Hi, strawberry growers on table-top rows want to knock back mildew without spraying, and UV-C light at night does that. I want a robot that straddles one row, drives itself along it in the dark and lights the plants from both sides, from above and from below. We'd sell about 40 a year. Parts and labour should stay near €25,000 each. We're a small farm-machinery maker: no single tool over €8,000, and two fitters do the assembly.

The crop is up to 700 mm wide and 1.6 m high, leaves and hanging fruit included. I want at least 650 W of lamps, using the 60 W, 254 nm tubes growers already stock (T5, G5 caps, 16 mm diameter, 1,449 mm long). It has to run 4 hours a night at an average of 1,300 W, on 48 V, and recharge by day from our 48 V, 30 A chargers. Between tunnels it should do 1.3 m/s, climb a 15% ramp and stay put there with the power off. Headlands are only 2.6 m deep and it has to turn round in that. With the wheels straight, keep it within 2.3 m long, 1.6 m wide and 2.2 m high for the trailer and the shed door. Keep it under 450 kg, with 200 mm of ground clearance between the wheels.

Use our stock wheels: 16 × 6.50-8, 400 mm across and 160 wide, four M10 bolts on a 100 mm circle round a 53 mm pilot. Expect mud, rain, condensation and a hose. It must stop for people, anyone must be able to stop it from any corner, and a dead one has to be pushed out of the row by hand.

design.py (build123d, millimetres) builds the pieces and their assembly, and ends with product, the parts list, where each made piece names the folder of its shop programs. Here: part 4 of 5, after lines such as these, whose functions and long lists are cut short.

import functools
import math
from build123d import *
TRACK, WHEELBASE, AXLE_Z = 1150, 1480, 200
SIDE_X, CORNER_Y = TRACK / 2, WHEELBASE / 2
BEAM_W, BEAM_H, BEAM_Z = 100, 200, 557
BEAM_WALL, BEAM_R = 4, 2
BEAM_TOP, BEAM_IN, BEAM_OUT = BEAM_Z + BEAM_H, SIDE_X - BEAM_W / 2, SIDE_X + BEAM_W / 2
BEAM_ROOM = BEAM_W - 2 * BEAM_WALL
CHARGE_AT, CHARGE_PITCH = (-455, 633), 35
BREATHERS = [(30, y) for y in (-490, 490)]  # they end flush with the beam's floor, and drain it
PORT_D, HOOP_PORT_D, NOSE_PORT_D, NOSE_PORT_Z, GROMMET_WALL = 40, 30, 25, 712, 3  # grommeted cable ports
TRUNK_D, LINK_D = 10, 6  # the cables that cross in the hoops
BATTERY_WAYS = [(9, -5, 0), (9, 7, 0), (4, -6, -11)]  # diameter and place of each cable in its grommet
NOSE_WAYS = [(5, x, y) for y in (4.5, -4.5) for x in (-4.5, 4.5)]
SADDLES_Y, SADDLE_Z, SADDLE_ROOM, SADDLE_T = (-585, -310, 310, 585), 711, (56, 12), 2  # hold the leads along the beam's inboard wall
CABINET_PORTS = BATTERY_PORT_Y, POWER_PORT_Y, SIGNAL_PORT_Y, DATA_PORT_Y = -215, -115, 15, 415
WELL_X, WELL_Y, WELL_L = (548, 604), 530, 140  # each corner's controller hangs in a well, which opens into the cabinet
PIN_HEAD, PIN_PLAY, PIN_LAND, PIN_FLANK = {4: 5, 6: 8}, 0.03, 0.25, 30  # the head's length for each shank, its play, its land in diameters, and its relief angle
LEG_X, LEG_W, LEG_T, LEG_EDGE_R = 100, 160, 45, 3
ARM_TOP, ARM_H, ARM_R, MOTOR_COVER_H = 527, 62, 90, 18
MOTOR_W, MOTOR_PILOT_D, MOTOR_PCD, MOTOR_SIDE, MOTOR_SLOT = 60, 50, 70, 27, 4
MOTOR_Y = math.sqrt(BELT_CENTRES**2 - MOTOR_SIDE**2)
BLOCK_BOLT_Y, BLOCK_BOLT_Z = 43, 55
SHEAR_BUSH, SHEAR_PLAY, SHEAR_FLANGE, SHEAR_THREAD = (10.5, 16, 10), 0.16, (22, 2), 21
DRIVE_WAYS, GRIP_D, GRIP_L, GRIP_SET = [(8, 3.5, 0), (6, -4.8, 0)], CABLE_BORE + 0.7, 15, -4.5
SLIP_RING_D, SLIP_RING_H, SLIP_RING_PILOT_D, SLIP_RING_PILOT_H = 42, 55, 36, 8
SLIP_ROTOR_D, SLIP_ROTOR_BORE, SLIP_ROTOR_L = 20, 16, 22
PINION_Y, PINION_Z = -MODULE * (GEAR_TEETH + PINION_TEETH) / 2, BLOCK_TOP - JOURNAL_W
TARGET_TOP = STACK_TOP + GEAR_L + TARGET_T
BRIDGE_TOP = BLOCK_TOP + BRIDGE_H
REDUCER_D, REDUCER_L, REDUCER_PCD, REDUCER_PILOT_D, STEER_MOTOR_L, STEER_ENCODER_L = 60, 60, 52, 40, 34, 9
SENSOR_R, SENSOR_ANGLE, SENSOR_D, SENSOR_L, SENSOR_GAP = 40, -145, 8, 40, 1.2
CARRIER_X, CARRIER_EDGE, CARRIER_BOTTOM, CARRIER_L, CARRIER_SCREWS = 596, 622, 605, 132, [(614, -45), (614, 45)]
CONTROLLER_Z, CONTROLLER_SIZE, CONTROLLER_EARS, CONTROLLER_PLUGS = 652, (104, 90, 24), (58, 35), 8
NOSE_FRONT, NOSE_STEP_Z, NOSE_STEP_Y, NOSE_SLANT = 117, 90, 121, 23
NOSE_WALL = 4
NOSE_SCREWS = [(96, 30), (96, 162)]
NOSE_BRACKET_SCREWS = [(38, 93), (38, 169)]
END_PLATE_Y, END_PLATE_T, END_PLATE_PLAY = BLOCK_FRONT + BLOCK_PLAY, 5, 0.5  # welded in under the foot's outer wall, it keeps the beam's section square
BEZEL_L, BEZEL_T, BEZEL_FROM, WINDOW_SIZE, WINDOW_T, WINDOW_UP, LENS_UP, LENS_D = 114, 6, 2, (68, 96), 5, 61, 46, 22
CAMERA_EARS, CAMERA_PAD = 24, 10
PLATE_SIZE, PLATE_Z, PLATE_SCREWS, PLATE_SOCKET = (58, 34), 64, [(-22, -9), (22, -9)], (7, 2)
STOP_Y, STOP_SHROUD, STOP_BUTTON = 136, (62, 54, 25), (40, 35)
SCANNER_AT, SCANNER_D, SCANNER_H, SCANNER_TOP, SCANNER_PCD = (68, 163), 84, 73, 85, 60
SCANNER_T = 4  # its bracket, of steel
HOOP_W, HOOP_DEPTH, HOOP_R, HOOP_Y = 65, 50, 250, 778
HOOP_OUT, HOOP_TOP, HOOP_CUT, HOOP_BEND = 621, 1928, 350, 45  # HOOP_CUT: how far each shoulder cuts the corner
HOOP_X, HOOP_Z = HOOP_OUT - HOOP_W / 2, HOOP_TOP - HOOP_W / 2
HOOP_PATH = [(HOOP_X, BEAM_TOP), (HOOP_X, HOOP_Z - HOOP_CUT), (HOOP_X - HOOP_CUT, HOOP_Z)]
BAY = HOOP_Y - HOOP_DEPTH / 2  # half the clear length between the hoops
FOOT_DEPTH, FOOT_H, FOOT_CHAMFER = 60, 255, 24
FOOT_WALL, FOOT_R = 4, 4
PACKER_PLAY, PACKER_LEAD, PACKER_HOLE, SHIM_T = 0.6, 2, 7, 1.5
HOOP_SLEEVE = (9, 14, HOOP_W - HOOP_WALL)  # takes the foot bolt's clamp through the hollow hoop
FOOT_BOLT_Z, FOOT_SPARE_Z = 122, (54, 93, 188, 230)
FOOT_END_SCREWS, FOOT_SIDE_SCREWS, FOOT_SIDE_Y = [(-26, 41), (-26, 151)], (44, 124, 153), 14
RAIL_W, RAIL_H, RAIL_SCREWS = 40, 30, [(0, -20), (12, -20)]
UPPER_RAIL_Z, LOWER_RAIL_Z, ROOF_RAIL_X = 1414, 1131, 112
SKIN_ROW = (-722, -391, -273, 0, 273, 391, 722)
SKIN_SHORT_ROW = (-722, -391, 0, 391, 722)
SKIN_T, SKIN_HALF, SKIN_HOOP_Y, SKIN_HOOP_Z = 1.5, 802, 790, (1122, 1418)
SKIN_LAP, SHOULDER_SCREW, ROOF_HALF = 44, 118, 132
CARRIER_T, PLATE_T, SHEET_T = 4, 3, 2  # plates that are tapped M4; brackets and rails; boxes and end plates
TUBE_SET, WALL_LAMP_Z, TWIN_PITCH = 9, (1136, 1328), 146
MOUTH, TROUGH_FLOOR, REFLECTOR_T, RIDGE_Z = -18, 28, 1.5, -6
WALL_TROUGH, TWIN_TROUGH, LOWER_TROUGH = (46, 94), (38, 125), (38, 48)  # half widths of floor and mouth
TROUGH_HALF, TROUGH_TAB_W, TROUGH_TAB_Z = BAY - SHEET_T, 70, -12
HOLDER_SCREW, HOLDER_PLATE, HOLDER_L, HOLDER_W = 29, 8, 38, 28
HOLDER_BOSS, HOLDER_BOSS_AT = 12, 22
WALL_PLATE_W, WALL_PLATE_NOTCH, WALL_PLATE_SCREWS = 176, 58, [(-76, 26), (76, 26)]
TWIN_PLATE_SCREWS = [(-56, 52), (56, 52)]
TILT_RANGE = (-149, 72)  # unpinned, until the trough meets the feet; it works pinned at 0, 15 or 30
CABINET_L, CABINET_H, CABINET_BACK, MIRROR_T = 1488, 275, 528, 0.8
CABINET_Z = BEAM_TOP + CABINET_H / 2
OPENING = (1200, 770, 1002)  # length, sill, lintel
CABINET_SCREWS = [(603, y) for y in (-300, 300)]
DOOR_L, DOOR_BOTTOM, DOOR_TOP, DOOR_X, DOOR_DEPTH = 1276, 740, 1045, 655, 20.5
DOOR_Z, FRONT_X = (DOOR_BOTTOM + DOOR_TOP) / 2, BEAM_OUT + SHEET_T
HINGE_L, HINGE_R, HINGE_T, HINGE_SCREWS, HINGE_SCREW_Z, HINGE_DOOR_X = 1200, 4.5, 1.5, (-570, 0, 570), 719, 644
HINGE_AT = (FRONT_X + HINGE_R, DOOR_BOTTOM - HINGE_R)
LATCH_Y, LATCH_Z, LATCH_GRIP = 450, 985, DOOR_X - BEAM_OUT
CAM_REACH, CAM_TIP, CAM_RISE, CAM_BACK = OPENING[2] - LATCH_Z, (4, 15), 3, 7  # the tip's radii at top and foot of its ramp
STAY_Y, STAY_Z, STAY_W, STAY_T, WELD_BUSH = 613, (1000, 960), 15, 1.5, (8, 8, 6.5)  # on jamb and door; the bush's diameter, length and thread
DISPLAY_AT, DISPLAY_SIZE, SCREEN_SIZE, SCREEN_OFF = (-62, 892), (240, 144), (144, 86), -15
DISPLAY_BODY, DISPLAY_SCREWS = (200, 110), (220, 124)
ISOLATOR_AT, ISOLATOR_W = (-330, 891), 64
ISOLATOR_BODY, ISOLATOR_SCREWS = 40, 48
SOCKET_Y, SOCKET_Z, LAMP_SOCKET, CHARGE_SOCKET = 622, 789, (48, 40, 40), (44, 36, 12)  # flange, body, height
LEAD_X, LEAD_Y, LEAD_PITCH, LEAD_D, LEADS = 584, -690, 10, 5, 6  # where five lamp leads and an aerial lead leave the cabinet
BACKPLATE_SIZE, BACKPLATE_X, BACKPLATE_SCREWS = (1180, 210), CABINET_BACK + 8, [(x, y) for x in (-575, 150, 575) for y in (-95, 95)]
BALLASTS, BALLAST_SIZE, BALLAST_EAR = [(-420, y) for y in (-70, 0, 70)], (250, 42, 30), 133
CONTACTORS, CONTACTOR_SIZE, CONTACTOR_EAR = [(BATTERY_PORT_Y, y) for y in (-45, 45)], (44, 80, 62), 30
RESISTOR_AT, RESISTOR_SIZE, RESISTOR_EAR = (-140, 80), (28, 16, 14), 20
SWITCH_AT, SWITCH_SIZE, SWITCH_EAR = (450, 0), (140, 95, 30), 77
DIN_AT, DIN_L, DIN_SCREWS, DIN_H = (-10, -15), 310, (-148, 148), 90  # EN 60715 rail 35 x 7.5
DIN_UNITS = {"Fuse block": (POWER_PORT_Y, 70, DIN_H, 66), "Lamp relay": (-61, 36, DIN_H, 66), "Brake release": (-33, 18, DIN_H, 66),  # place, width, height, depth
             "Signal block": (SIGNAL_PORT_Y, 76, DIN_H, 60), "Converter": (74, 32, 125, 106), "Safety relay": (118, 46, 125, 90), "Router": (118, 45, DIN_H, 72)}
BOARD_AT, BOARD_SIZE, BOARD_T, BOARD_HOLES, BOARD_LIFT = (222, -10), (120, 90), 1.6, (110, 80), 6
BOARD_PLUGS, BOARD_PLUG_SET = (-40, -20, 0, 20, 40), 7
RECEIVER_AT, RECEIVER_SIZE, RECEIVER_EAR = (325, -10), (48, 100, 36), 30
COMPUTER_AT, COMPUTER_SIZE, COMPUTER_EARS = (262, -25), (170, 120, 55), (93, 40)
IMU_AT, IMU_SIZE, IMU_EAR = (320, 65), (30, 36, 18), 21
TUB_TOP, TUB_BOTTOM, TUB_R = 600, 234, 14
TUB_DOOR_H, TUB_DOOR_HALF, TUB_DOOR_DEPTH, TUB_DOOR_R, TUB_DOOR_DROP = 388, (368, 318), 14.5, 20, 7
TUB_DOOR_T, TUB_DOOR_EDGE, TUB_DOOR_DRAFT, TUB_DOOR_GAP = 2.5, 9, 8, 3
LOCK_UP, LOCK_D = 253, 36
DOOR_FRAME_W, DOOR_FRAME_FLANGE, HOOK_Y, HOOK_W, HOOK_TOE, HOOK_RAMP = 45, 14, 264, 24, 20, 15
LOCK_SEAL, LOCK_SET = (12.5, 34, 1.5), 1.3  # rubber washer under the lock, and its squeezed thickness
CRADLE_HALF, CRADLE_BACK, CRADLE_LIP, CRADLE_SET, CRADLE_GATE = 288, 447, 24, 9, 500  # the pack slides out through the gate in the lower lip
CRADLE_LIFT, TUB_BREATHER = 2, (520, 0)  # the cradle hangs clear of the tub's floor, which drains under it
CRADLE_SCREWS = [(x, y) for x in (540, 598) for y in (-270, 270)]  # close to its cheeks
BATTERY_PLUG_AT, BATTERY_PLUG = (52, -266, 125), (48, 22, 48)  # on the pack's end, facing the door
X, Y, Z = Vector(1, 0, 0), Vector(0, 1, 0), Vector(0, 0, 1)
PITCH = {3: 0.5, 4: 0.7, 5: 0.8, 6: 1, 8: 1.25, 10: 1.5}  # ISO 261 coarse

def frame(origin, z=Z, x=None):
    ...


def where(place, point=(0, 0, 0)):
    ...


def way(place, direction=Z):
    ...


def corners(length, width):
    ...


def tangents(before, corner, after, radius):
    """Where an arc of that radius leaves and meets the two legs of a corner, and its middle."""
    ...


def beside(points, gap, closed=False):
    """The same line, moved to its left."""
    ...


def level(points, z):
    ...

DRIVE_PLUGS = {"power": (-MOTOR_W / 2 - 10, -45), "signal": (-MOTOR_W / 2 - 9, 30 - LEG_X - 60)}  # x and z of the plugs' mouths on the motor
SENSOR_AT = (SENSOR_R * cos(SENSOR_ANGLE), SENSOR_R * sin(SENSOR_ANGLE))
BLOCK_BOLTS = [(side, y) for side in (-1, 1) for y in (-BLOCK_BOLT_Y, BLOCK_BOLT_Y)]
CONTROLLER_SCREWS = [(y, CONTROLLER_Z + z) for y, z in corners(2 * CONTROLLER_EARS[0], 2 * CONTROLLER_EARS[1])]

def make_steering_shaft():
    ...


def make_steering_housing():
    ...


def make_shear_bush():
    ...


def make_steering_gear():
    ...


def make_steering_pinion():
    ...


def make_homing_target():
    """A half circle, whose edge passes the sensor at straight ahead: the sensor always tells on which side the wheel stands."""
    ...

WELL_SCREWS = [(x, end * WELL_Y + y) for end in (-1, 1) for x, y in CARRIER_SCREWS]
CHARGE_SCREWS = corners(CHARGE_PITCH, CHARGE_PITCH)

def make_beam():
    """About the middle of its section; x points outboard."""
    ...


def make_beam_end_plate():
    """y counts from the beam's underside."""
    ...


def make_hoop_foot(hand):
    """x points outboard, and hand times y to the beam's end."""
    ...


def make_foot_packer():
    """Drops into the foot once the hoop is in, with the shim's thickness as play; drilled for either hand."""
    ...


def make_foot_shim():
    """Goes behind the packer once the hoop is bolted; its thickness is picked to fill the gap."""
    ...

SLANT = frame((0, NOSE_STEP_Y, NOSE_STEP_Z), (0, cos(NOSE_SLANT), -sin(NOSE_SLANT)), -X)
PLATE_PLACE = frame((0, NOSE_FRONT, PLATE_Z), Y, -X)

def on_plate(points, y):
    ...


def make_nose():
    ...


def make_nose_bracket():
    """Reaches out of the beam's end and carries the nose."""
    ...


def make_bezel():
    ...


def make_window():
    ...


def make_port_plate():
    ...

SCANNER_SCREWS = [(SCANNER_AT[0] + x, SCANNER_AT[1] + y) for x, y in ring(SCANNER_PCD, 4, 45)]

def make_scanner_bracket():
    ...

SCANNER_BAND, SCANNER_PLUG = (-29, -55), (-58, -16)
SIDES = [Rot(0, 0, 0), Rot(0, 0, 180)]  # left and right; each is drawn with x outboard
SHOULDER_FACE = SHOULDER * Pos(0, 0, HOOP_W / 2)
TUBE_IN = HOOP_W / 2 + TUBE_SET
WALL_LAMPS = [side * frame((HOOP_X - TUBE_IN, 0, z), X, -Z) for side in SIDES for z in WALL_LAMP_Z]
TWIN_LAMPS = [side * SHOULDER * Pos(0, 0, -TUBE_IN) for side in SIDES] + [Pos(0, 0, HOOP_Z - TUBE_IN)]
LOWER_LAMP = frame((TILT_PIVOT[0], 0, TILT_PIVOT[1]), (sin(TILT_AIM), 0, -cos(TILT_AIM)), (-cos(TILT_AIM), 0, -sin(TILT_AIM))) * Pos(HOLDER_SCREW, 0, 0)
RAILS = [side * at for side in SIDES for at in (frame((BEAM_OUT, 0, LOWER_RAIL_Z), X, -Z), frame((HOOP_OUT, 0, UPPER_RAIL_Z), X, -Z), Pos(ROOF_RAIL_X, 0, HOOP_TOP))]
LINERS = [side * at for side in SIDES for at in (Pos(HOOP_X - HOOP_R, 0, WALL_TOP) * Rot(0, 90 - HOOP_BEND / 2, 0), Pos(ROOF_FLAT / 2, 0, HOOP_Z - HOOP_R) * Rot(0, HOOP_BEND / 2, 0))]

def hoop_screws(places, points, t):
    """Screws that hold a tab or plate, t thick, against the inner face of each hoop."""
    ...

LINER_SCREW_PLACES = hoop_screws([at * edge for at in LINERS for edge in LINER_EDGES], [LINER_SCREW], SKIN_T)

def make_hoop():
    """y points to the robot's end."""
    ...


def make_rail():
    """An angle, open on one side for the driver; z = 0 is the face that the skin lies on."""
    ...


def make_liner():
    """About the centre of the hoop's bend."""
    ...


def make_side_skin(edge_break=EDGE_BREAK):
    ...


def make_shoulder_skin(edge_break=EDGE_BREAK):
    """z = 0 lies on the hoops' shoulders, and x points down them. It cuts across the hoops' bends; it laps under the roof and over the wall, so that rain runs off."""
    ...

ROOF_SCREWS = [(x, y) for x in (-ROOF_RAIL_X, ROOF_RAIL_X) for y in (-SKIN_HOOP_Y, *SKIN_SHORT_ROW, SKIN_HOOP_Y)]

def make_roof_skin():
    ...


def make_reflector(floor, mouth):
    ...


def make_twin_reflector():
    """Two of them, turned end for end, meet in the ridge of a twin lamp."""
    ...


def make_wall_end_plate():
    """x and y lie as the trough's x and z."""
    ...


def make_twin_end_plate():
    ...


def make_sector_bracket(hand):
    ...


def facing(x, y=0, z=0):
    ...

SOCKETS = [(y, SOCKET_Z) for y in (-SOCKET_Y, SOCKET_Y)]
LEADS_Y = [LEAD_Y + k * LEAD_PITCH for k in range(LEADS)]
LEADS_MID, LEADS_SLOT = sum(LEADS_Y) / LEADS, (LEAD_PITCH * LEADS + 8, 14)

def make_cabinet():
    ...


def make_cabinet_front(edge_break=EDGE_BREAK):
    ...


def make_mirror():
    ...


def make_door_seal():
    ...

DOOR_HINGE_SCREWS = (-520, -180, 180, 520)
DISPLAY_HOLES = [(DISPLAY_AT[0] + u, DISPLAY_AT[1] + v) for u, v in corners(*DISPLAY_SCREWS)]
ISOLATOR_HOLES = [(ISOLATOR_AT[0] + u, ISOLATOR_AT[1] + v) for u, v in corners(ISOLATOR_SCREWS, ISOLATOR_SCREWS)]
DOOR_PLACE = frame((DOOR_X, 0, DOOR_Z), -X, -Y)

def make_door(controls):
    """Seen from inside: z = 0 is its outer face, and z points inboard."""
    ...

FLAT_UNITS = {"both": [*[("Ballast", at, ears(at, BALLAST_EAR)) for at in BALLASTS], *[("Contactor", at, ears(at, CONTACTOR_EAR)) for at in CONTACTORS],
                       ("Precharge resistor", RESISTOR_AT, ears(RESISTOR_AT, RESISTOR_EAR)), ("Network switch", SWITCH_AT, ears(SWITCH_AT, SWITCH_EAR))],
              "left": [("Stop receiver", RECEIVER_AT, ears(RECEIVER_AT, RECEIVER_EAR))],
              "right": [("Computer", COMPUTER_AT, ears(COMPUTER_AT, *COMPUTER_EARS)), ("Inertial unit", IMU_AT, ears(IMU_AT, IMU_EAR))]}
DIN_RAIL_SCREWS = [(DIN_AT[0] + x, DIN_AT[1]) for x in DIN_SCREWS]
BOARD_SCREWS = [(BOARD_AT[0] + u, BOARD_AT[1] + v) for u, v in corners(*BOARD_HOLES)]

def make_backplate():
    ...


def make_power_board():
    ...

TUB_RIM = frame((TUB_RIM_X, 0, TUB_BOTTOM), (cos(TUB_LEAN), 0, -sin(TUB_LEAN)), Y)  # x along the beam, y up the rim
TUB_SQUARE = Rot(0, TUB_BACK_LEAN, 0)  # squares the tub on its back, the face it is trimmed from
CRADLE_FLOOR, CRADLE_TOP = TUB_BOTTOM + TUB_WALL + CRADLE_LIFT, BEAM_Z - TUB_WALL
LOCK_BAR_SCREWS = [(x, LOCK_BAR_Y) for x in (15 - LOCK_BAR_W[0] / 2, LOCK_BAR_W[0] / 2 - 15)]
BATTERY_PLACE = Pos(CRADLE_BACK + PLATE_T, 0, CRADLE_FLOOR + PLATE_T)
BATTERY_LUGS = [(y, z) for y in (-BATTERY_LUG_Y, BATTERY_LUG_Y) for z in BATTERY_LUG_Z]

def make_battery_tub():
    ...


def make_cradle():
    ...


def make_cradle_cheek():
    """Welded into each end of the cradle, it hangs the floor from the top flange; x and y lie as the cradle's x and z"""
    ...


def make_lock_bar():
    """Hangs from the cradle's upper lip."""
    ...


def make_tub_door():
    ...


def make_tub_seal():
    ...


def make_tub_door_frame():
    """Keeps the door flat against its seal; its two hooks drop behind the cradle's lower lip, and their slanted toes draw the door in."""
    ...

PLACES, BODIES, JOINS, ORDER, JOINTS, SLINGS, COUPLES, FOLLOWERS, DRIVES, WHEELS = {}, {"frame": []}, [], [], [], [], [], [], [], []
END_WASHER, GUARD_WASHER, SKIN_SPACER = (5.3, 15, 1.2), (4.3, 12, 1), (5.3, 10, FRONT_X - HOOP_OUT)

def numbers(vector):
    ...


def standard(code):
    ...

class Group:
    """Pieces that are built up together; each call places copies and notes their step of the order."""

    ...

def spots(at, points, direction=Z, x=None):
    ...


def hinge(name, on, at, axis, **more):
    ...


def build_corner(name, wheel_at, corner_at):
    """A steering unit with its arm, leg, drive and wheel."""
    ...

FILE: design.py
def build_nose(side, name, at, end_plate, scanner):
    cheeks = lambda x, points: [at * frame((s * x, y, z), s * X) for s in (-1, 1) for y, z in points]
    side.put("Nose grommet", at * frame((0, END_PLATE_Y + END_PLATE_T, NOSE_PORT_Z - BEAM_Z), -Y, X), -Z, 20, join=(end_plate, "press"))
    bracket = Group(f"{name} nose bracket")
    sheet = bracket.put("Nose bracket", at)
    bracket.clinch(6, sheet, cheeks(PLATE_T - BEAM_ROOM / 2, NOSE_BRACKET_SCREWS))
    bracket.clinch(4, sheet, cheeks(PLATE_T - BEAM_ROOM / 2, NOSE_SCREWS) + spots(at, on_plate(PLATE_SCREWS, NOSE_FRONT - NOSE_WALL - PLATE_T), -Y))
    side.take(bracket, way(at, Y))
    side.screws("ISO7380 M6x12", cheeks(BEAM_W / 2, NOSE_BRACKET_SCREWS))
    nose, slant, stop_at = Group(f"{name} nose"), at * SLANT, at * Pos(0, STOP_Y, BEAM_H)
    shell = nose.put("Nose", at)
    nose.put("Camera", slant * Pos(0, LENS_UP, -CAMERA_PAD), -Z, 100)
    nose.screws("TAPPING 2.9x9.5", spots(slant, [(x, LENS_UP, -CAMERA_PAD - 2) for x in (-CAMERA_EARS, CAMERA_EARS)], -Z))
    nose.put("Window", slant, join=(shell, "glue"))
    nose.put("Bezel", slant, join=(shell, "glue"))
    nose.unit([("Stop shroud", stop_at), ("Stop button", stop_at)], Z)
    nose.put("Ring nut M22", stop_at * frame((0, 0, -NOSE_WALL), -Z), travel=20)
    side.take(nose, way(at, Y))
    side.screws("ISO7380 M4x10", cheeks(BEAM_W / 2, NOSE_SCREWS))
    if scanner:
        hung, scanner_at = Group(f"{name} scanner"), at * Pos(*SCANNER_AT, SCANNER_TOP)
        hung.put("Scanner bracket", at)
        hung.unit([("Scanner body", scanner_at), ("Scanner window", scanner_at)], -Z)
        hung.screws("ISO7380 M4x10", spots(at, level(SCANNER_SCREWS, SCANNER_TOP + SCANNER_T)))
        side.take(hung, way(at, Y))
    plate_at = at * PLATE_PLACE * Pos(0, 0, SCANNER_T * scanner)
    side.put("Port plate", plate_at, -Y, 90)
    side.screws(f"ISO7380 M4x{16 if scanner else 12}", spots(plate_at, level(PLATE_SCREWS, PLATE_T)))
    side.put("Sensor socket", plate_at * Pos(*PLATE_SOCKET, PLATE_T), travel=22)


def build_tub(side, name, at):
    rim = at * TUB_RIM
    tub = Group(f"{name} tub")
    tub.put("Battery tub", at * TUB_SQUARE.inverse())
    tub.put("Breather", at * frame((*TUB_BREATHER, TUB_BOTTOM), -Z))
    cradle = Group(f"{name} cradle")
    sheet = cradle.put("Battery cradle", at)
    for y, outward in ((PLATE_T - CRADLE_HALF, Z), (CRADLE_HALF, -Z)):
        cradle.put("Cradle cheek", at * frame((0, y, 0), -Y, X), outward, 20, join=(sheet, "weld"))
    cradle.clinch(6, sheet, spots(at, [(CRADLE_BACK, y, CRADLE_FLOOR + PLATE_T + z) for y, z in BATTERY_LUGS], -X))
    cradle.clinch(5, sheet, spots(rim, level(LOCK_BAR_SCREWS, -CRADLE_SET - PLATE_T), -Z))
    tub.take(cradle, way(at, X), 200)
    tub.several("Tub sleeve", spots(at, level(CRADLE_SCREWS, CRADLE_TOP)), 10)
    side.take(tub, -Z)
    side.screws("ISO4762 M8x25", spots(at, level(CRADLE_SCREWS, CRADLE_TOP - PLATE_T), -Z), washer=(standard("ISO7089 M8"), 1.6), travel=60, singly=True)
    side.put("Long grommet", at * Pos(SIDE_X, BATTERY_PORT_Y, CRADLE_TOP - PLATE_T), -Z, join=(sheet, "press"))
    pack = side.put("Battery", at * BATTERY_PLACE, X, 220)  # the packs go in last, after the wiring
    side.screws("ISO4762 M6x12", spots(at * BATTERY_PLACE, [(3, y, z) for y, z in BATTERY_LUGS], X))
    side.put("Battery plug", at * BATTERY_PLACE * Pos(BATTERY_PLUG_AT), X, 140, join=(pack, "press"))
    bar, bar_at = Group(f"{name} lock bar"), rim * Pos(0, 0, -CRADLE_SET)
    bar.clinch(6, bar.put("Lock bar", bar_at), spots(bar_at, [(0, LOCK_UP, 0)], -Z))
    side.take(bar, way(rim))
    side.screws("ISO7380 M5x8", spots(bar_at, level(LOCK_BAR_SCREWS, PLATE_T)))
    door = Group(f"{name} tub door")
    shell = door.put("Tub door", rim)
    door.put("Tub seal", rim * Pos(0, 0, TUB_DOOR_DEPTH - TUB_DOOR_T), -Z, join=(shell, "glue"))
    door.put("Tub door frame", rim, -Z, join=(shell, "glue"))  # an elastic adhesive, for the plastic grows more with heat
    door.put("Lock seal", rim * Pos(0, LOCK_UP, TUB_DOOR_DEPTH), join=(shell, "glue"))
    side.take(door, way(rim, Y), HOOK_TOE - 2, then=[way(rim) * 60])
    side.put("Tub lock", rim * Pos(0, LOCK_UP, TUB_DOOR_DEPTH + LOCK_SET))


def build_side(name, at):
    """A beam with its end plates, feet, noses and battery tub."""
    side = Group(f"{name} side")
    beam = side.put("Beam", at * Pos(SIDE_X, 0, BEAM_Z + BEAM_H / 2))
    end_plates = {}
    for end in (-1, 1):
        plate_at = corner_frames(at, end)[1] * frame((0, END_PLATE_Y, BEAM_Z), Y, -X)
        end_plates[end] = side.put("Beam end plate", plate_at, travel=20, join=(beam, "weld"))  # TIG, all round but for its notches
        side.put("Right-hand foot" if end > 0 else "Left-hand foot", at * Pos(SIDE_X, end * HOOP_Y, BEAM_TOP), join=(beam, "weld"))  # TIG, all round but for its drain
    for end in (-1, 1):
        port = at * Pos(HOOP_X, end * HOOP_Y, BEAM_TOP - BEAM_WALL)
        side.put("Hoop grommet" if port.position.Y > 0 else "Link grommet", port, -Z, BEAM_H + 20, join=(beam, "press"))
    for y in SADDLES_Y:  # by hand, through the wells
        wall = at * facing(BEAM_IN + BEAM_WALL, y, SADDLE_Z)
        side.several("Cable saddle", [wall], 30, join=(beam, "glue"), then=[way(at, Y) * (math.copysign(WELL_Y, y) - y), Z * 100])
    side.several("Rivet nut M6", spots(at, level(CABINET_SCREWS + WELL_SCREWS, BEAM_TOP)), 20, join=(beam, "stake"))
    side.several("Rivet nut M8", spots(at, level(CRADLE_SCREWS, BEAM_Z), -Z), 20, join=(beam, "stake"))
    side.put("Charge socket", at * facing(BEAM_OUT, *CHARGE_AT))
    side.screws("ISO7380 M4x10", spots(at * facing(BEAM_OUT, *CHARGE_AT), level(CHARGE_SCREWS, 4)))
    side.several("Breather", spots(at * Pos(SIDE_X, 0, 0), level(BREATHERS, BEAM_Z), -Z), 20)  # they air and drain the beam and the cabinet over it
    for end in (-1, 1):
        build_nose(side, corner_name(at, end), corner_frames(at, end)[1] * Pos(0, 0, BEAM_Z), end_plates[end], scanner=end > 0)
    build_tub(side, name, at)
    return side, beam


def fit_corner(robot, side, end, beam):
    """It is jacked up into the beam, once the harness has been laid through its slot."""
    wheel_at, corner_at = corner_frames(side, end)
    unit, housing_copy = build_corner(corner_name(side, end), wheel_at, corner_at)
    robot.take(unit, -Z, BEAM_H + 20)
    bolts = [corner_at * frame((s * BEAM_W / 2, y, ARM_TOP + BLOCK_BOLT_Z), s * X) for s, y in BLOCK_BOLTS]
    JOINS.extend([bush, seat, "glue"] for bush in robot.several("Shear bush", bolts, 35) for seat in (beam, housing_copy))
    robot.screws("ISO4762 M10x30", [bolt * Pos(0, 0, SHEAR_FLANGE[1]) for bolt in bolts])


def corner_frames(side, end):
    """On the floor under a steering axis: one with x outboard, and one with y to the beam's end."""
    wheel_at = side * Pos(SIDE_X, end * CORNER_Y, 0)
    return wheel_at, wheel_at * Rot(0, 0, 0 if end > 0 else 180)


def corner_name(side, end):
    x, y, _ = corner_frames(side, end)[0].position
    return f"{'front' if y < 0 else 'rear'} {'left' if x > 0 else 'right'}"


def din_units(controls):
    return [unit for unit in DIN_UNITS if unit != ("Router" if controls else "Safety relay")]


def build_backplate(name, at, controls):
    plate, face = Group(f"{name} backplate"), at * Pos(0, 0, CARRIER_T)
    sheet = plate.put("Backplate", at)
    rail = plate.put("DIN rail", face * Pos(*DIN_AT, 0))
    plate.screws("ISO7380 M4x6", spots(face, level(DIN_RAIL_SCREWS, 1)))
    for unit, place, screws in FLAT_UNITS["both"] + FLAT_UNITS[name]:
        plate.put(unit, face * Pos(*place, 0))
        plate.screws("ISO7380 M4x6", spots(face, level(screws, 2)))
    if controls:
        plate.several(standard("STANDOFF M3x10"), spots(at, level(BOARD_SCREWS, 0)), 15, join=(sheet, "press"), direction=-Z)
        plate.put("Power board", face * Pos(*BOARD_AT, BOARD_LIFT))
        plate.screws("ISO4762 M3x6", spots(face, level(BOARD_SCREWS, BOARD_LIFT + BOARD_T)))
    for unit in din_units(controls):
        plate.put(unit, face * Pos(DIN_UNITS[unit][0], DIN_AT[1], 0), join=(rail, "snap"))
    return plate


def fit_stay_ends(group, sheet, at, x, z, direction):
    """A bush is welded on for each stay; the webbing is screwed to it with the door open, and not threaded on afterwards"""
    places = spots(at, [(x, y, z) for y in (-STAY_Y, STAY_Y)], direction)
    group.several("Weld bush", places, 10, join=(sheet, "weld"))
    group.screws("ISO7380 M5x8", [place * Pos(0, 0, WELD_BUSH[1] + STAY_T) for place in places], washer=("End washer", END_WASHER[2]))


def build_door(name, at, controls, front):
    body, pin = f"{name} door", at * Pos(HINGE_AT[0], 0, HINGE_AT[1])
    door = Group(body, body)
    sheet = door.put("Control door" if controls else "Cabinet door", at * DOOR_PLACE)
    door.clinch(5, sheet, spots(at, [(HINGE_DOOR_X, y, DOOR_BOTTOM + SKIN_T) for y in DOOR_HINGE_SCREWS]))
    fit_stay_ends(door, sheet, at, DOOR_X - SKIN_T, STAY_Z[1], -X)
    door.unit([("Hinge leaf", pin, "frame"), ("Hinge flap", pin)], -Z, 30)
    door.screws("ISO7380 M5x6", spots(at, [(HINGE_DOOR_X, y, DOOR_BOTTOM - HINGE_T) for y in DOOR_HINGE_SCREWS], -Z))
    latches = {}
    for k, y in enumerate((-LATCH_Y, LATCH_Y), 1):
        latch, latch_at = f"{name} latch {k}", at * facing(DOOR_X, y, LATCH_Z)
        pair = door.unit([("Latch housing", latch_at), ("Latch knob", latch_at, latch)], Z)
        door.put("Ring nut M22", latch_at * frame((0, 0, -SKIN_T), -Z))
        cam = door.put("Latch cam", latch_at * Pos(0, 0, -LATCH_GRIP), -Z, body=latch)
        door.screws("ISO7380 M5x8", spots(latch_at, [(0, 0, -LATCH_GRIP - CAM_BACK)], -Z), latch, ("End washer", END_WASHER[2]))
        hinge(latch, body, latch_at.position, way(latch_at), range=[0, 90], holds_by=pair)
        latches[latch] = 90
    if controls:
        display_at = at * facing(DOOR_X, *DISPLAY_AT)
        JOINS.append([*door.unit([("Display", display_at), ("Screen", display_at * Pos(SCREEN_OFF, 0, 4))], Z), "glue"])
        door.put("Main switch", at * facing(DOOR_X, *ISOLATOR_AT))
        door.screws("ISO7380 M4x6", spots(at, [(DOOR_X - SKIN_T, y, z) for y, z in DISPLAY_HOLES + ISOLATOR_HOLES], -X))
    hinge(body, "frame", pin.position, way(at, Y), range=[0, 90], after=latches, holds_by=[cam, front])
    return door


def fit_controller(robot, side, end):
    carrier, at = Group(f"{corner_name(side, end)} controller"), side * Pos(0, end * WELL_Y, 0)
    carrier.put("Controller carrier", at)
    carrier.put("Motor controller", at * frame((CARRIER_X, 0, CONTROLLER_Z), -X, -Y))
    carrier.screws("ISO4762 M4x6", spots(at, [(CARRIER_X - 2, y, z) for y, z in CONTROLLER_SCREWS], -X))
    robot.take(carrier, Z, OPENING[1] + 5 - CARRIER_BOTTOM, then=[way(side, X) * 150])
    robot.screws("ISO4762 M6x20", spots(at, level(CARRIER_SCREWS, BEAM_TOP + SHEET_T + CARRIER_T)), travel=60, singly=True)


def build_cabinet(robot, name, at, controls):
    box, back = Group(f"{name} cabinet"), at * facing(CABINET_BACK, 0, CABINET_Z)
    shell = box.put("Cabinet", back)
    front = box.put("Cabinet front", at * facing(BEAM_OUT), join=(shell, "weld"))  # TIG, stitched and sealed
    box.several(standard("STANDOFF M5x8"), spots(back, level(BACKPLATE_SCREWS, 0)), 15, join=(shell, "press"), direction=-Z)
    box.put("Mirror", back, -Z, join=(shell, "glue"))
    box.several("Lamp socket", [at * frame((CABINET_BACK - MIRROR_T, y, z), -X, Y) for y, z in SOCKETS], 30)
    for y, z in SOCKETS:
        box.several("Ring nut M24", spots(at, [(CABINET_BACK + SHEET_T, y, z)], X), 20, then=[way(at, (0, -y / 4, 40)), way(at, X) * 150])
    box.put("Lead grommet", at * frame((LEAD_X, LEADS_MID, BEAM_TOP + CABINET_H), Z, Y), travel=20, join=(shell, "press"))
    fit_stay_ends(box, front, at, FRONT_X, STAY_Z[0], X)
    box.put("Door seal", at * facing(FRONT_X), join=(front, "glue"))
    robot.take(box, way(at, X), 150)
    robot.screws("ISO4762 M6x20", spots(at, level(CABINET_SCREWS, BEAM_TOP + SHEET_T)), washer=(standard("ISO7089 M6"), 1.6), travel=60, singly=True)
    robot.several("Grommet", spots(at, [(SIDE_X, y, BEAM_TOP + SHEET_T) for y in CABINET_PORTS]), 40, join=(shell, "press"))
    plate_at = at * facing(BACKPLATE_X, 0, CABINET_Z)
    robot.take(build_backplate(name, plate_at, controls), way(at, X), 150)
    robot.screws("ISO7380 M5x10", spots(plate_at, level(BACKPLATE_SCREWS, CARRIER_T)))
    for end in (-1, 1):
        fit_controller(robot, at, end)
    robot.take(build_door(name, at, controls, front), -Z, 15.5, then=[way(at, X) * 100])  # it goes on with its latches shut, from the side and then up
    robot.screws("ISO7380 M4x8", spots(at, [(FRONT_X + HINGE_T, y, HINGE_SCREW_Z) for y in HINGE_SCREWS], X))
    SLINGS.extend([robot.lay("Door stay", at * Pos(0, y, 0), "threaded"), "frame", f"{name} door"] for y in (-STAY_Y, STAY_Y))


def build_trough(name, kind, at, body="frame"):
    group = Group(name, body)
    group.put(f"{kind} reflector", at)
    return group, group.several("Lamp holder", [at * turn * Pos(0, REFLECTOR_T - TROUGH_HALF, 0) for turn in SIDES], 70, direction=-Z)


def fit_tube(group, at, holders, body=None):
    tube = group.put("UV tube", at, -Z, 40, body)
    JOINS.extend([tube, holder, "snap"] for holder in holders)

def build_lamp(robot, name, at, kind, tubes, plate_screws):
    lamp, holders = Group(name), {}
    for end in (-1, 1):
        lamp.put(f"{kind} end plate", at * frame((0, end * BAY, 0), -end * Y, end * X), -Z)
        for k, x in enumerate(tubes if end < 0 else []):
            reflector, holders[x] = build_trough(f"{name} trough {k + 1}", kind, at * Pos(x, 0, 0) * SIDES[x < 0])
            lamp.take(reflector, way(at, Y))
        lamp.screws("ISO7380 M4x10", spots(at, [(x + u, end * BAY, 0) for x in tubes for u in (-HOLDER_SCREW, HOLDER_SCREW)], end * Y))
    robot.take(lamp, way(at, -Z), 100)
    for u, z in plate_screws:
        robot.screws("ISO4762 M5x10", hoop_screws([at], [(u, z)], SHEET_T), then=[way(at) * 8, way(at, X) * -u / 2, way(at) * 100])
    for x in tubes:
        fit_tube(robot, at * Pos(x, 0, 0), holders[x])


def build_lower_lamp(robot, name, side):
    """It tilts about two screws, and two more pin it in one of the sectors' three holes. The first two are slackened for that and clamp again after"""
    body, at = f"{name} lower lamp", side * LOWER_LAMP
    for end in (-1, 1):
        sector = robot.put("Right-hand sector" if end > 0 else "Left-hand sector", side, -X)
        robot.screws("ISO7380 M5x16", spots(side, [(BEAM_IN - PLATE_T, end * (HOOP_Y + FOOT_SIDE_Y), BEAM_TOP + z) for z in FOOT_SIDE_SCREWS[1:]], -X))
    lamp, holders = build_trough(body, "Lower", at, body)
    robot.take(lamp, way(side, -X), 150)
    locks = {}
    for k, end in enumerate((-1, 1), 1):
        pivot, lock = spots(at, [(u, end * (TROUGH_HALF + PLATE_T), 0) for u in (-HOLDER_SCREW, HOLDER_SCREW)], end * Y)
        robot.screws("ISO4762 M4x12", [pivot], body)
        pin, = robot.screws("ISO4762 M4x12", [lock], f"{name} tilt lock {k}")
        locks[f"{name} tilt lock {k}"] = turns = 360 * math.ceil(12 / PITCH[4])
        JOINTS.append({"name": f"{name} tilt lock {k}", "type": "screw", "on": body, "moves": f"{name} tilt lock {k}", "at": numbers(lock.position), "axis": numbers(way(lock)),
                       "pitch": PITCH[4], "range": [0, turns], "comes_out": True})
    fit_tube(robot, at, holders, body)
    hinge(body, "frame", pivot.position, way(side, -Y), range=TILT_RANGE, after=locks, holds_by=[pin, sector])


def fit_skins(robot):
    for side in SIDES:
        ends = (-SKIN_HOOP_Y, SKIN_HOOP_Y)
        robot.several("Skin spacer", spots(side, [(HOOP_OUT, y, SKIN_HOOP_Z[0]) for y in ends], X), 20)
        robot.put("Side skin", side, X)
        robot.put("Shoulder skin", side * SHOULDER_FACE)
        robot.screws("ISO7380 M5x10", spots(side * SHOULDER_FACE, level(corners(2 * SHOULDER_SCREW, 2 * SKIN_HOOP_Y), SKIN_T)))
        robot.screws("ISO7380 M5x10", spots(side, [(HOOP_OUT + 2 * SKIN_T, y, z) for y, z in [(y, UPPER_RAIL_Z) for y in SKIN_ROW] + [(y, SKIN_HOOP_Z[1]) for y in ends]], X))
        robot.screws("ISO7380 M5x10", spots(side, [(FRONT_X + SKIN_T, y, LOWER_RAIL_Z) for y in SKIN_SHORT_ROW], X))
        robot.screws("ISO7380 M5x16", spots(side, [(FRONT_X + SKIN_T, y, SKIN_HOOP_Z[0]) for y in ends], X))
    roof, at = Group("roof"), Pos(0, 0, HOOP_TOP + SKIN_T)
    roof.put("Roof skin", at)
    roof.put("Antenna", at * Pos(0, 0, SKIN_T))
    roof.put("Ring nut M22", at * frame((0, 0, 0), -Z))
    robot.take(roof, Z)
    robot.screws("ISO7380 M5x10", spots(at, level(ROOF_SCREWS, SKIN_T)))


def build_hoop(name, turn):
    hoop, at = Group(f"{name} hoop"), turn * Pos(0, HOOP_Y, 0)
    hoop.put("Hoop", at)
    hoop.several("Hoop sleeve", [at * side * facing(HOOP_OUT - HOOP_SLEEVE[2], 0, BEAM_TOP + FOOT_BOLT_Z) for side in SIDES], HOOP_W)
    return hoop


def build_robot():
    robot, names = Group("robot"), ("left", "right")
    robot.take(build_hoop("rear", SIDES[0]), Z)
    beams = {}
    for name, side in zip(names, SIDES):
        group, beams[name] = build_side(name, side)
        robot.take(group, -Z, FOOT_H + 20)  # the sides lie on trestles, and both hoops are lowered into them
    robot.take(build_hoop("front", SIDES[1]), Z, FOOT_H + 20)
    feet = [(side * Pos(SIDE_X, end * HOOP_Y, BEAM_TOP), end) for side in SIDES for end in (-1, 1)]
    robot.several("Foot packer", [at * Pos(0, end * PACKER_PLAY / 2, 0) for at, end in feet], FOOT_H + 10)
    robot.screws("ISO4762 M8x90", [at * frame((BEAM_W / 2, end * PACKER_PLAY / 2, FOOT_BOLT_Z), X) for at, end in feet])
    robot.several("Foot shim", [at * facing(FOOT_WALL - BEAM_W / 2) for at, _ in feet], FOOT_H + 10, direction=Y)
    robot.screws("ISO7380 M5x12", [at * frame((-BEAM_W / 2, end * FOOT_SIDE_Y, FOOT_SIDE_SCREWS[0]), -X) for at, end in feet])
    robot.screws("ISO7380 M6x16", [at * frame((x, end * FOOT_DEPTH / 2, z), end * Y) for at, end in feet for x, z in FOOT_END_SCREWS])
    for name, side in zip(names, SIDES):
        for end in (-1, 1):
            fit_corner(robot, side, end, beams[name])
    for k, (at, row) in enumerate(zip(RAILS, 2 * (SKIN_SHORT_ROW, SKIN_ROW, SKIN_SHORT_ROW)), 1):
        rail = Group(f"rail {k}")
        rail.clinch(5, rail.put("Rail", at), spots(at, [(0, y, -PLATE_T) for y in row], -Z))
        robot.take(rail, way(at))
    for at in RAILS:
        robot.screws("ISO4762 M5x10", hoop_screws([at], RAIL_SCREWS, PLATE_T), singly=True, then=[way(at) * -100])
    robot.several("Liner", LINERS, 100, direction=-Z)
    robot.screws("ISO4762 M5x10", LINER_SCREW_PLACES, singly=True)
    for k, at in enumerate(WALL_LAMPS, 1):
        build_lamp(robot, f"wall lamp {k}", at, "Wall", [0], WALL_PLATE_SCREWS)
    for k, at in enumerate(TWIN_LAMPS, 1):
        build_lamp(robot, f"twin lamp {k}", at, "Twin", [-TWIN_PITCH / 2, TWIN_PITCH / 2], TWIN_PLATE_SCREWS)
    for name, side in zip(names, SIDES):
        build_cabinet(robot, name, side, controls=name == "left")
        build_lower_lamp(robot, name, side)
    fit_skins(robot)
    ORDER.extend(robot.steps)


# ---------------------------------------------------------------- cables
CABLES = []
LANE_X, CONTROLLER_TOP, DIN_Z = 38, CONTROLLER_Z + CONTROLLER_SIZE[1] / 2 + CONTROLLER_PLUGS, CABINET_Z + DIN_AT[1]
DIN_BOTTOM, SWITCH_BOTTOM, UNIT_X = DIN_Z - DIN_H / 2, CABINET_Z + SWITCH_AT[1] - SWITCH_SIZE[1] / 2, BACKPLATE_X + CARRIER_T
LEAD_SET, LINK_Z, CROSS_SET = HOOP_X - LEAD_X, TROUGH_FLOOR + 4, 12
HOLDER_Y = TROUGH_HALF - REFLECTOR_T - HOLDER_BOSS_AT - HOLDER_BOSS / 2
UNIT_TOPS = {**{name: (y, DIN_Z + height / 2) for name, (y, _, height, _) in DIN_UNITS.items()},
             **{name: (y, CABINET_Z + z + size[1] / 2) for name, (y, z), size in (
                 ("Contactor", CONTACTORS[1], CONTACTOR_SIZE), ("Network switch", SWITCH_AT, SWITCH_SIZE), ("Stop receiver", RECEIVER_AT, RECEIVER_SIZE),
                 ("Computer", COMPUTER_AT, COMPUTER_SIZE), ("Inertial unit", IMU_AT, IMU_SIZE))}}
POWER, BUS, DATA, SILICONE = "orange rubber", "violet rubber", "green rubber", "white silicone"


def run(at, *points, body="frame", radius=0):
    return [(where(at, point), body, radius) for point in points]


def cable(d, *runs, finish="black rubber"):
    """A cable along straight legs, with bends of three diameters' radius or more."""
    line = sum(runs, [])
    at = [point for point, _, _ in line]
    through = [(line[0][1], at[0], at[1] - at[0])]
    for before, (here, body, radius), after in zip(at, line[1:], at[2:]):
        start, middle, end = tangents(before, here, after, radius or 3.15 * d)
        through += [(body, start, here - before), (body, end, after - here)]
    through.append((line[-1][1], at[-1], at[-1] - at[-2]))
    CABLES.append({"d": d, "finish": finish, "through": [[body, numbers(point), numbers(heading.normalized())] for body, point, heading in through]})


def top_of(unit, along, out):
    y, z = UNIT_TOPS[unit]
    return UNIT_X + out, y + along, z


def to_port(side, port, lane, end, z, u, v):
    """From a lane in the beam, coming from that end, up through a port to the unit over it."""
    x, y = SIDE_X + u, port + v
    return run(side, (SIDE_X + lane, port + end * 80, z), (x, y, z), (x, y, SWITCH_BOTTOM if port == DATA_PORT_Y else DIN_BOTTOM))


def wire_corner(side, end):
    wheel_at, at = corner_frames(side, end)
    leg, motor = f"{corner_name(side, end)} steering", wheel_at * frame((LEG_X, MOTOR_SIDE, AXLE_Z + MOTOR_Y), X, Y)
    beam = lambda *points: run(side, *[(SIDE_X + x, end * (CORNER_Y + y), z) for x, y, z in points])  # x outboard, and y from the steering axis to the beam's end
    plug = lambda x, y, z: beam((x, WELL_Y - CORNER_Y + y, CONTROLLER_TOP), (x, WELL_Y - CORNER_Y + y, z))
    # Each of the two cables to the wheel drive is a pair of the slip ring's tails: the stator's stands still with the beam, and the rotor's turns as one with the leg
    ring_z = ARM_TOP + BRIDGE_TOP
    for (d, x, y), z, (u, w), socket in zip(DRIVE_WAYS, (731, 742), DRIVE_PLUGS.values(), (42, 30)):
        cable(d, plug(14, socket, z), beam((14, -135, z), (LANE_X, -85, z), (LANE_X, -35, z)), run(wheel_at, (x, y, z), (x, y, ring_z + SLIP_RING_H)))
        cable(d, run(wheel_at, (x, y, ring_z - SLIP_RING_PILOT_H), (x, y, ring_z - SLIP_ROTOR_L - 2), (x, GRIP_SET, ARM_TOP + GRIP_L + 2), (x, GRIP_SET, ARM_TOP - 3),
                     (x, MOTOR_SIDE + u, AXLE_Z + MOTOR_Y), body=leg), run(motor, (u, 0, w), body=leg))
    power_z, encoder_z = (ARM_TOP + BRIDGE_TOP + REDUCER_L + z for z in (23, STEER_MOTOR_L + 4))
    cable(6, plug(3, 42, power_z), run(at, (0, PINION_Y - 40, power_z)))
    cable(4, plug(3, 30, encoder_z), run(at, (0, PINION_Y - 24, encoder_z)))
    sensor_z = ARM_TOP + TARGET_TOP + SENSOR_GAP + SENSOR_L
    cable(4, plug(3, 5, 720), beam((-12, -180, 720), (-12, -135, 679)), run(at, (-LANE_X, -95, 679), (-LANE_X, -52, 679), (*SENSOR_AT, 679), (*SENSOR_AT, sensor_z)))
    # The controller's own trunks run outboard; all that passes it runs inboard, clear of the well
    cable(9, plug(4, -40, 735), beam((4, -300, 735), (24, -420, 704)), to_port(side, POWER_PORT_Y, 24, end, 704, 7, end * 6), finish=POWER)
    cable(7, plug(15, -26, 744), beam((15, -290, 744), (LANE_X, -380, 690)), to_port(side, SIGNAL_PORT_Y, LANE_X, end, 690, 9, end * 7), finish=BUS)

    def from_nose(lead, bend, port, z, u, v):
        """A lead bends that far before the end plate, passes its grommet, which keeps the slack in the nose, and runs inboard through the saddles."""
        _, x, up = NOSE_WAYS[lead]
        x, through = end * x, NOSE_PORT_Z + up
        return beam((x, END_PLATE_Y + END_PLATE_T + bend, through), (x, 52 - x / 2, through), (-LANE_X, 12 - x, z)) + to_port(side, port, -LANE_X, end, z, u, v)

    nose = at * Pos(0, 0, BEAM_Z)
    cable(5, run(nose, (0, STOP_Y - 10, BEAM_H - 17), (0, STOP_Y - 22, BEAM_H - 17)), from_nose(0, 10, SIGNAL_PORT_Y, 734, -4, end * 12))
    cable(5, run(nose * SLANT, (0, LENS_UP, -CAMERA_PAD - 26), (0, LENS_UP, -CAMERA_PAD - 32)), from_nose(1, 8, DATA_PORT_Y, 726, -9, end * 9), finish=DATA)
    socket, scanner = nose * PLATE_PLACE * Pos(*PLATE_SOCKET, PLATE_T + SCANNER_T * (end > 0)), nose * Pos(*SCANNER_AT, SCANNER_TOP)
    cable(5, run(socket, (3, 0, -20), (3, 0, -39)), from_nose(2, 21, SIGNAL_PORT_Y, 718, -11, end * 5))
    if end > 0:
        cable(5, run(socket, (-3, 0, -20), (-3, 0, -39)), from_nose(3, 21, DATA_PORT_Y, 710, -9, 3), finish=DATA)
        cable(5, run(socket, (0, 0, 5), (0, 0, SCANNER_AT[1] - NOSE_FRONT - SCANNER_T - PLATE_T)), run(scanner, (SCANNER_PLUG[0], 0, SCANNER_PLUG[1])))


def arch_line(inset):
    """The corners of a line that follows the hoop, inset under its middle."""
    return beside(HOOP_PATH + [(0, HOOP_Z)], inset)[1:3]


def wire_lamps(side, name, controls):
    """Each ballast lights two tubes; a lead goes to one holder, and on behind the trough to the other."""
    lamps = [*WALL_LAMPS[:2], TWIN_LAMPS[0] * Pos(TWIN_PITCH / 2, 0, 0), TWIN_LAMPS[0] * Pos(-TWIN_PITCH / 2, 0, 0), TWIN_LAMPS[2] * Pos(TWIN_PITCH / 2, 0, 0)]
    ballast_end = BALLASTS[0][0] - BALLAST_SIZE[0] / 2
    output = lambda k: [(UNIT_X + 20, y, CABINET_Z + BALLASTS[2 - k // 2][1] + 10 - 20 * (k % 2)) for y in (ballast_end, ballast_end - 30)]
    over = lambda y, bends: run(side, *[(x, y, z) for x, z in arch_line(LEAD_SET)[:bends]], radius=HOOP_R - LEAD_SET)
    for k, (lamp, y, bends) in enumerate(zip(lamps, LEADS_Y, (0, 0, 1, 1, 2))):
        z, behind = output(4 - k)[0][2], TUBE_IN - LEAD_SET
        cable(LEAD_D, run(side, *output(4 - k), (LEAD_X, ballast_end - 65, z), (LEAD_X, y, z)), over(y, bends), run(side * lamp, (0, y, behind), (0, -HOLDER_Y, behind)), finish=SILICONE)
        cable(4, run(side * lamp, (0, -HOLDER_Y, LINK_Z), (0, HOLDER_Y, LINK_Z)), finish=SILICONE)
    lower, at = f"{name} lower lamp", side * LOWER_LAMP
    cable(5, run(side, *output(5), (600, -SOCKET_Y + 37, SOCKET_Z + 11), (600, -SOCKET_Y, SOCKET_Z), (CABINET_BACK - MIRROR_T + 16, -SOCKET_Y, SOCKET_Z)), finish=SILICONE)
    boss = -HOLDER_Y - HOLDER_BOSS / 2
    cable(5, run(side, (CABINET_BACK - MIRROR_T - 40, -SOCKET_Y, SOCKET_Z), (465, -SOCKET_Y, SOCKET_Z), (475, -668, 770), (505, -700, 775), (512, -722, 800)), run(at, (0, boss, 75), (0, boss, TROUGH_FLOOR + 13), body=lower))
    cable(4, run(at, (0, -HOLDER_Y, LINK_Z), (0, HOLDER_Y, LINK_Z), body=lower))
    y, top, start = LEADS_Y[-1], HOOP_Z - LEAD_SET, top_of("Stop receiver", 14, 30) if controls else top_of("Router", 0, 56)
    cable(LEAD_D, run(side, start, (*start[:2], 1005), (600, start[1] - 70, 1005), (600, y + 80, 1005), (LEAD_X, y, 1005)), over(y, 2),
          run(side, (0, y, top), (0, -4, top), (0, -4, HOOP_TOP + 2 * SKIN_T - 18)), finish=SILICONE)


def wire_battery(side):
    """Two cores and the pack's data lead; their bends give the plug its travel."""
    x, y, z = where(BATTERY_PLACE, BATTERY_PLUG_AT) + X * BATTERY_PLUG[0]
    over, first = CRADLE_TOP - 34, CABINET_Z + CONTACTORS[0][1] - CONTACTOR_SIZE[1] / 2
    plus, minus, data = ((SIDE_X + u, BATTERY_PORT_Y + v) for _, u, v in BATTERY_WAYS)
    core = lambda up, riser, port: run(side, (x, y, z + up), (x + riser, y, z + up), (x + riser, y, over - 18), (*port, over))
    cable(9, core(11, 30, plus), run(side, (*plus, first)), finish=POWER)
    cable(9, core(-11, 41, minus), run(side, (*minus, 792), (minus[0], POWER_PORT_Y - 26, 792), (minus[0], POWER_PORT_Y - 26, DIN_BOTTOM)), finish=POWER)
    cable(4, run(side, (x - 12, y, z + BATTERY_PLUG[2] / 2), (x - 12, y, over + 10), (*data, over + 10), (*data, 600), (SIDE_X - 30, BATTERY_PORT_Y - 5, 615)),
          to_port(side, SIGNAL_PORT_Y, 0, -1, 620, 13, 0), finish=BUS)
    cable(9, run(side, (BEAM_OUT - 16, *CHARGE_AT), (SIDE_X - 6, *CHARGE_AT), (SIDE_X - 22, -330, 670)), to_port(side, POWER_PORT_Y, -22, -1, 670, -7, 0), finish=POWER)


def wire_cabinet(side, name, controls):
    def jumper(d, a, b, z, finish="black rubber"):
        cable(d, run(side, a, (*a[:2], z), (*b[:2], z), b), finish=finish)

    (y, first), (_, second), half = *CONTACTORS, CONTACTOR_SIZE[1] / 2
    for d, along, out, finish in ((9, 0, 42, POWER), (4, 12, 29, "black rubber")):
        cable(d, run(side, (UNIT_X + out, y + along, CABINET_Z + first + half), (UNIT_X + out, y + along, CABINET_Z + second - half)), finish=finish)
    cable(4, run(side, *[(UNIT_X + 8, along, CABINET_Z + RESISTOR_AT[1]) for along in (y + CONTACTOR_SIZE[0] / 2, RESISTOR_AT[0] - RESISTOR_SIZE[0] / 2)]), finish=POWER)
    jumper(9, top_of("Contactor", 0, 42), top_of("Fuse block", -18, 42), 1010, POWER)
    feed = (UNIT_X + 12, y + 14, CABINET_Z + first - half)
    jumper(7, feed, (UNIT_X + 12, POWER_PORT_Y - 26, DIN_BOTTOM), feed[2] - 25, POWER)
    jumper(6, top_of("Fuse block", 22, 41), top_of("Lamp relay", 6, 41), 950, POWER)
    jumper(4, top_of("Fuse block", 28, 49), top_of("Brake release", 0, 49), 950, POWER)
    jumper(6, top_of("Brake release", 0, 41), top_of("Safety relay", -16, 66) if controls else top_of("Signal block", 10, 41), 964)
    jumper(5, top_of("Fuse block", 8, 35), top_of("Converter", 0, 35), 975, POWER)
    for k, (y, z) in enumerate(BALLASTS):
        start, down = top_of("Lamp relay", -8, 8 + 7 * k), -258 - 8 * k
        cable(5, run(side, start, (*start[:2], 1000), (start[0], down, 1000), (start[0], down, CABINET_Z + z), (start[0], y + BALLAST_SIZE[0] / 2, CABINET_Z + z)), finish=POWER)
    jumper(4, top_of("Signal block", -22, 8), top_of("Lamp relay", 10, 8), 945)
    jumper(5, top_of("Signal block", -22, 29), top_of("Contactor", 12, 29), 1018)
    jumper(4, top_of("Signal block", -12, 21), top_of("Network switch", -45, 21), 1012)
    if not controls:
        jumper(5, top_of("Converter", 0, 20), top_of("Signal block", 15, 20), 960)
        jumper(5, top_of("Converter", 0, 12), top_of("Computer", -65, 12), 965)
        jumper(4, top_of("Converter", 0, 48), top_of("Router", -8, 48), 958)
        jumper(4, top_of("Signal block", 20, 28), top_of("Computer", -50, 28), 980, BUS)
        jumper(5, top_of("Router", 10, 38), top_of("Network switch", -20, 26), 998, DATA)
        jumper(5, top_of("Computer", 75, 25), top_of("Network switch", -60, 25), 962, DATA)
        jumper(4, top_of("Computer", 10, 10), top_of("Inertial unit", 0, 10), 992)
        return
    board = lambda k: (UNIT_X + BOARD_LIFT + BOARD_T + 5, BOARD_AT[0] + BOARD_PLUGS[k], CABINET_Z + BOARD_AT[1] + BOARD_SIZE[1] / 2 - 4)
    jumper(5, top_of("Converter", 0, 12), board(0), 962)
    jumper(5, top_of("Safety relay", -10, 24), board(1), 970)
    jumper(4, top_of("Signal block", 22, 13), board(2), 980, BUS)
    jumper(5, top_of("Signal block", 12, 13), board(3), 988)
    jumper(4, top_of("Safety relay", 10, 34), board(4), 997)
    jumper(8, top_of("Signal block", 0, 43), top_of("Safety relay", 0, 43), 970)
    jumper(5, top_of("Safety relay", 16, 54), top_of("Stop receiver", -10, 30), 985)
    door, low = f"{name} door", DOOR_BOTTOM + 45
    display, (y, z) = DISPLAY_AT[1] - DISPLAY_BODY[1] / 2, ISOLATOR_AT
    safety, _, height, _ = DIN_UNITS["Safety relay"]
    for start, lane, end, finish in (((UNIT_X + 20, SWITCH_AT[0] - 65, SWITCH_BOTTOM), 597, (DISPLAY_AT[0] - 60, display), DATA),
                                     ((UNIT_X + 66, safety + 15, DIN_Z - height / 2), 611, (DISPLAY_AT[0] + 30, display), "black rubber"),
                                     ((UNIT_X + 51, POWER_PORT_Y - 32, DIN_BOTTOM), 600, (y, z - ISOLATOR_BODY / 2), POWER)):
        cable(5, run(side, start, (*start[:2], low - 7), (lane, start[1] - 45, low - 7), (lane, end[0] + 100, low - 7), (618, end[0] + 55, low + 30)),
              run(side, (640, end[0], low + 5), (640, *end), body=door), finish=finish)


def wire_arch():
    """The network's link crosses in the front hoop, and the signal trunk in the rear one; both step aside for the hoop's sleeves."""
    for d, hoop, port, z, (u, v), finish in ((LINK_D, -1, DATA_PORT_Y, 702, (-9, -3), DATA), (TRUNK_D, 1, SIGNAL_PORT_Y, 690, (-1, 0), "black rubber")):
        halves = []
        for side in SIDES:
            end = hoop * round(way(side, Y).Y)
            y, aside = end * HOOP_Y, end * (HOOP_Y + CROSS_SET)
            halves.append(to_port(side, port, -LANE_X, end, z, u, v)[::-1]
                          + run(side, (SIDE_X - LANE_X, end * (CORNER_Y + 15), z), (HOOP_X, y, z), (HOOP_X, y, BEAM_TOP + 30), (HOOP_X, aside, BEAM_TOP + 80))
                          + run(side, *[(x, aside, w) for x, w in arch_line(0)], radius=HOOP_R))
        cable(d, halves[0], halves[1][::-1], finish=finish)


def wire_robot():
    for name, side in zip(("left", "right"), SIDES):
        for end in (-1, 1):
            wire_corner(side, end)
        wire_battery(side)
        wire_cabinet(side, name, controls=name == "left")
        wire_lamps(side, name, controls=name == "left")
    wire_arch()


# ---------------------------------------------------------------- materials, finishes and bought units
SHEET, BRIGHT, BAR, EXTRUDED, STEEL = "aluminium 5052-H32", "aluminium 1050-H14", "aluminium 6061-T6", "aluminium 6063-T6", "steel C45"
MILD, STAINLESS, GEAR_STEEL, PIN_STEEL = "mild steel S235", "stainless steel 304", "alloy steel 42CrMo4", "stainless steel 420"
WHITE, RED, BARE, MIRROR = "#eeeeec paint", "#8e1a1c paint", "aluminium", "#34383a polished aluminium"
WHITE_PLASTIC, BLACK, DARK = "#eeeeec plastic", "black plastic", "#4b4b49 plastic"
WHEEL = "wheel 16 x 6.50-8: lug tyre on a steel rim, 4 x 100"
BEARING = "tapered roller bearing 32009, 45 x 75 x 20"
HUB_GEARBOX = "planetary gearbox 30:1, 90 frame, 120 N m rated, 192 peak, with a splined shaft and two locating holes"
DRIVE_MOTOR = "brushless motor 48 V 500 W, 1.6 N m at 3000 rpm, with 2 N m spring brake and encoder"
STEERING_MOTOR = "brushless motor 48 V 150 W, 0.48 N m, with encoder and 40:1 planetary gearbox, 40 N m rated, 64 peak, with a splined shaft"
SLIP_RING = "flanged slip ring 42 x 63 for 48 V, IP54, 3 rings of 35 A and 12 gold rings of 2 A, with drive pin and screened tails with keyed plugs"
STOP = "emergency stop button 22 mm, two channels, with shroud"
SCANNER = "safety laser scanner 12 V 8 W, with two OSSD outputs and Ethernet"
HINGE = "continuous hinge 1200 long"
LATCH = "quarter-turn latch with knob, detents and stops"
DISPLAY = "panel display 6 W, powered over Ethernet, with a hard-wired push button"


def made(folder, material, finish, **more):
    return {"folder": folder, "material": material, "finish": finish, **more}


def bought(name, finish, grams, **more):
    return {"bought": name, "finish": finish, "grams": grams, **more}


def diamond_pin(d, length, grams):
    return bought(f"hardened diamond locating pin {d} x {length}, shank m6, head {d - PIN_PLAY:g} x {PIN_HEAD[d]}", "stainless steel", grams, material=PIN_STEEL)


def female(d, points, z0, z1, pitch=None):
    return [{"male": False, "d": d, "pitch": pitch or PITCH[d], "from": [x, y, z0], "to": [x, y, z1]} for x, y in points]


def male(d, pitch, z0, z1):
    return [{"male": True, "d": d, "pitch": pitch, "from": [0, 0, z0], "to": [0, 0, z1]}]


def copies(name, piece):
    return [at * piece for at in PLACES[name]]


if __name__ == "__main__":
    build_robot()
    wire_robot()
    assembly = Compound(children=[
        *copies("Beam", make_beam()),  # Beam
        *copies("Right-hand foot", make_hoop_foot(1)),  # Right-hand foot
        *copies("Left-hand foot", make_hoop_foot(-1)),  # Left-hand foot
        *copies("Beam end plate", make_beam_end_plate()),  # Beam end plate
        *copies("Foot packer", make_foot_packer()),  # Foot packer
        *copies("Foot shim", make_foot_shim()),  # Foot shim
        *copies("Hoop", make_hoop()),  # Hoop
        *copies("Rail", make_rail()),  # Rail
        *copies("Liner", make_liner()),  # Liner
        *copies("Side skin", make_side_skin()),  # Side skin
        *copies("Shoulder skin", make_shoulder_skin()),  # Shoulder skin
        *copies("Roof skin", make_roof_skin()),  # Roof skin
        *copies("Wall reflector", make_reflector(*WALL_TROUGH)),  # Wall reflector
        *copies("Twin reflector", make_twin_reflector()),  # Twin reflector
        *copies("Lower reflector", make_reflector(*LOWER_TROUGH)),  # Lower reflector
        *copies("Wall end plate", make_wall_end_plate()),  # Wall end plate
        *copies("Twin end plate", make_twin_end_plate()),  # Twin end plate
        *copies("Right-hand sector", make_sector_bracket(1)),  # Right-hand sector
        *copies("Left-hand sector", make_sector_bracket(-1)),  # Left-hand sector
        *copies("Cabinet", make_cabinet()),  # Cabinet
        *copies("Cabinet front", make_cabinet_front()),  # Cabinet front
        *copies("Mirror", make_mirror()),  # Mirror
        *copies("Backplate", make_backplate()),  # Backplate
        *copies("Control door", make_door(True)),  # Control door
        *copies("Cabinet door", make_door(False)),  # Cabinet door
        *copies("Door seal", make_door_seal()),  # Door seal
        *copies("Power board", make_power_board()),  # Power board
        *copies("Battery tub", make_battery_tub()),  # Battery tub
        *copies("Battery cradle", make_cradle()),  # Battery cradle
        *copies("Cradle cheek", make_cradle_cheek()),  # Cradle cheek
        *copies("Lock bar", make_lock_bar()),  # Lock bar
        *copies("Tub door", make_tub_door()),  # Tub door
        *copies("Tub seal", make_tub_seal()),  # Tub seal
        *copies("Tub door frame", make_tub_door_frame()),  # Tub door frame
        *copies("Nose", make_nose()),  # Nose
        *copies("Nose bracket", make_nose_bracket()),  # Nose bracket

        *copies("Bezel", make_bezel()),  # Bezel
        *copies("Window", make_window()),  # Window
        *copies("Port plate", make_port_plate()),  # Port plate
        *copies("Scanner bracket", make_scanner_bracket()),  # Scanner bracket
        *copies("Steering housing", make_steering_housing()),  # Steering housing
        *copies("Shear bush", make_shear_bush()),  # Shear bush
        *copies("Steering shaft", make_steering_shaft()),  # Steering shaft
        *copies("Steering gear", make_steering_gear()),  # Steering gear
        *copies("Steering pinion", make_steering_pinion()),  # Steering pinion
        *copies("Homing target", make_homing_target()),  # Homing target
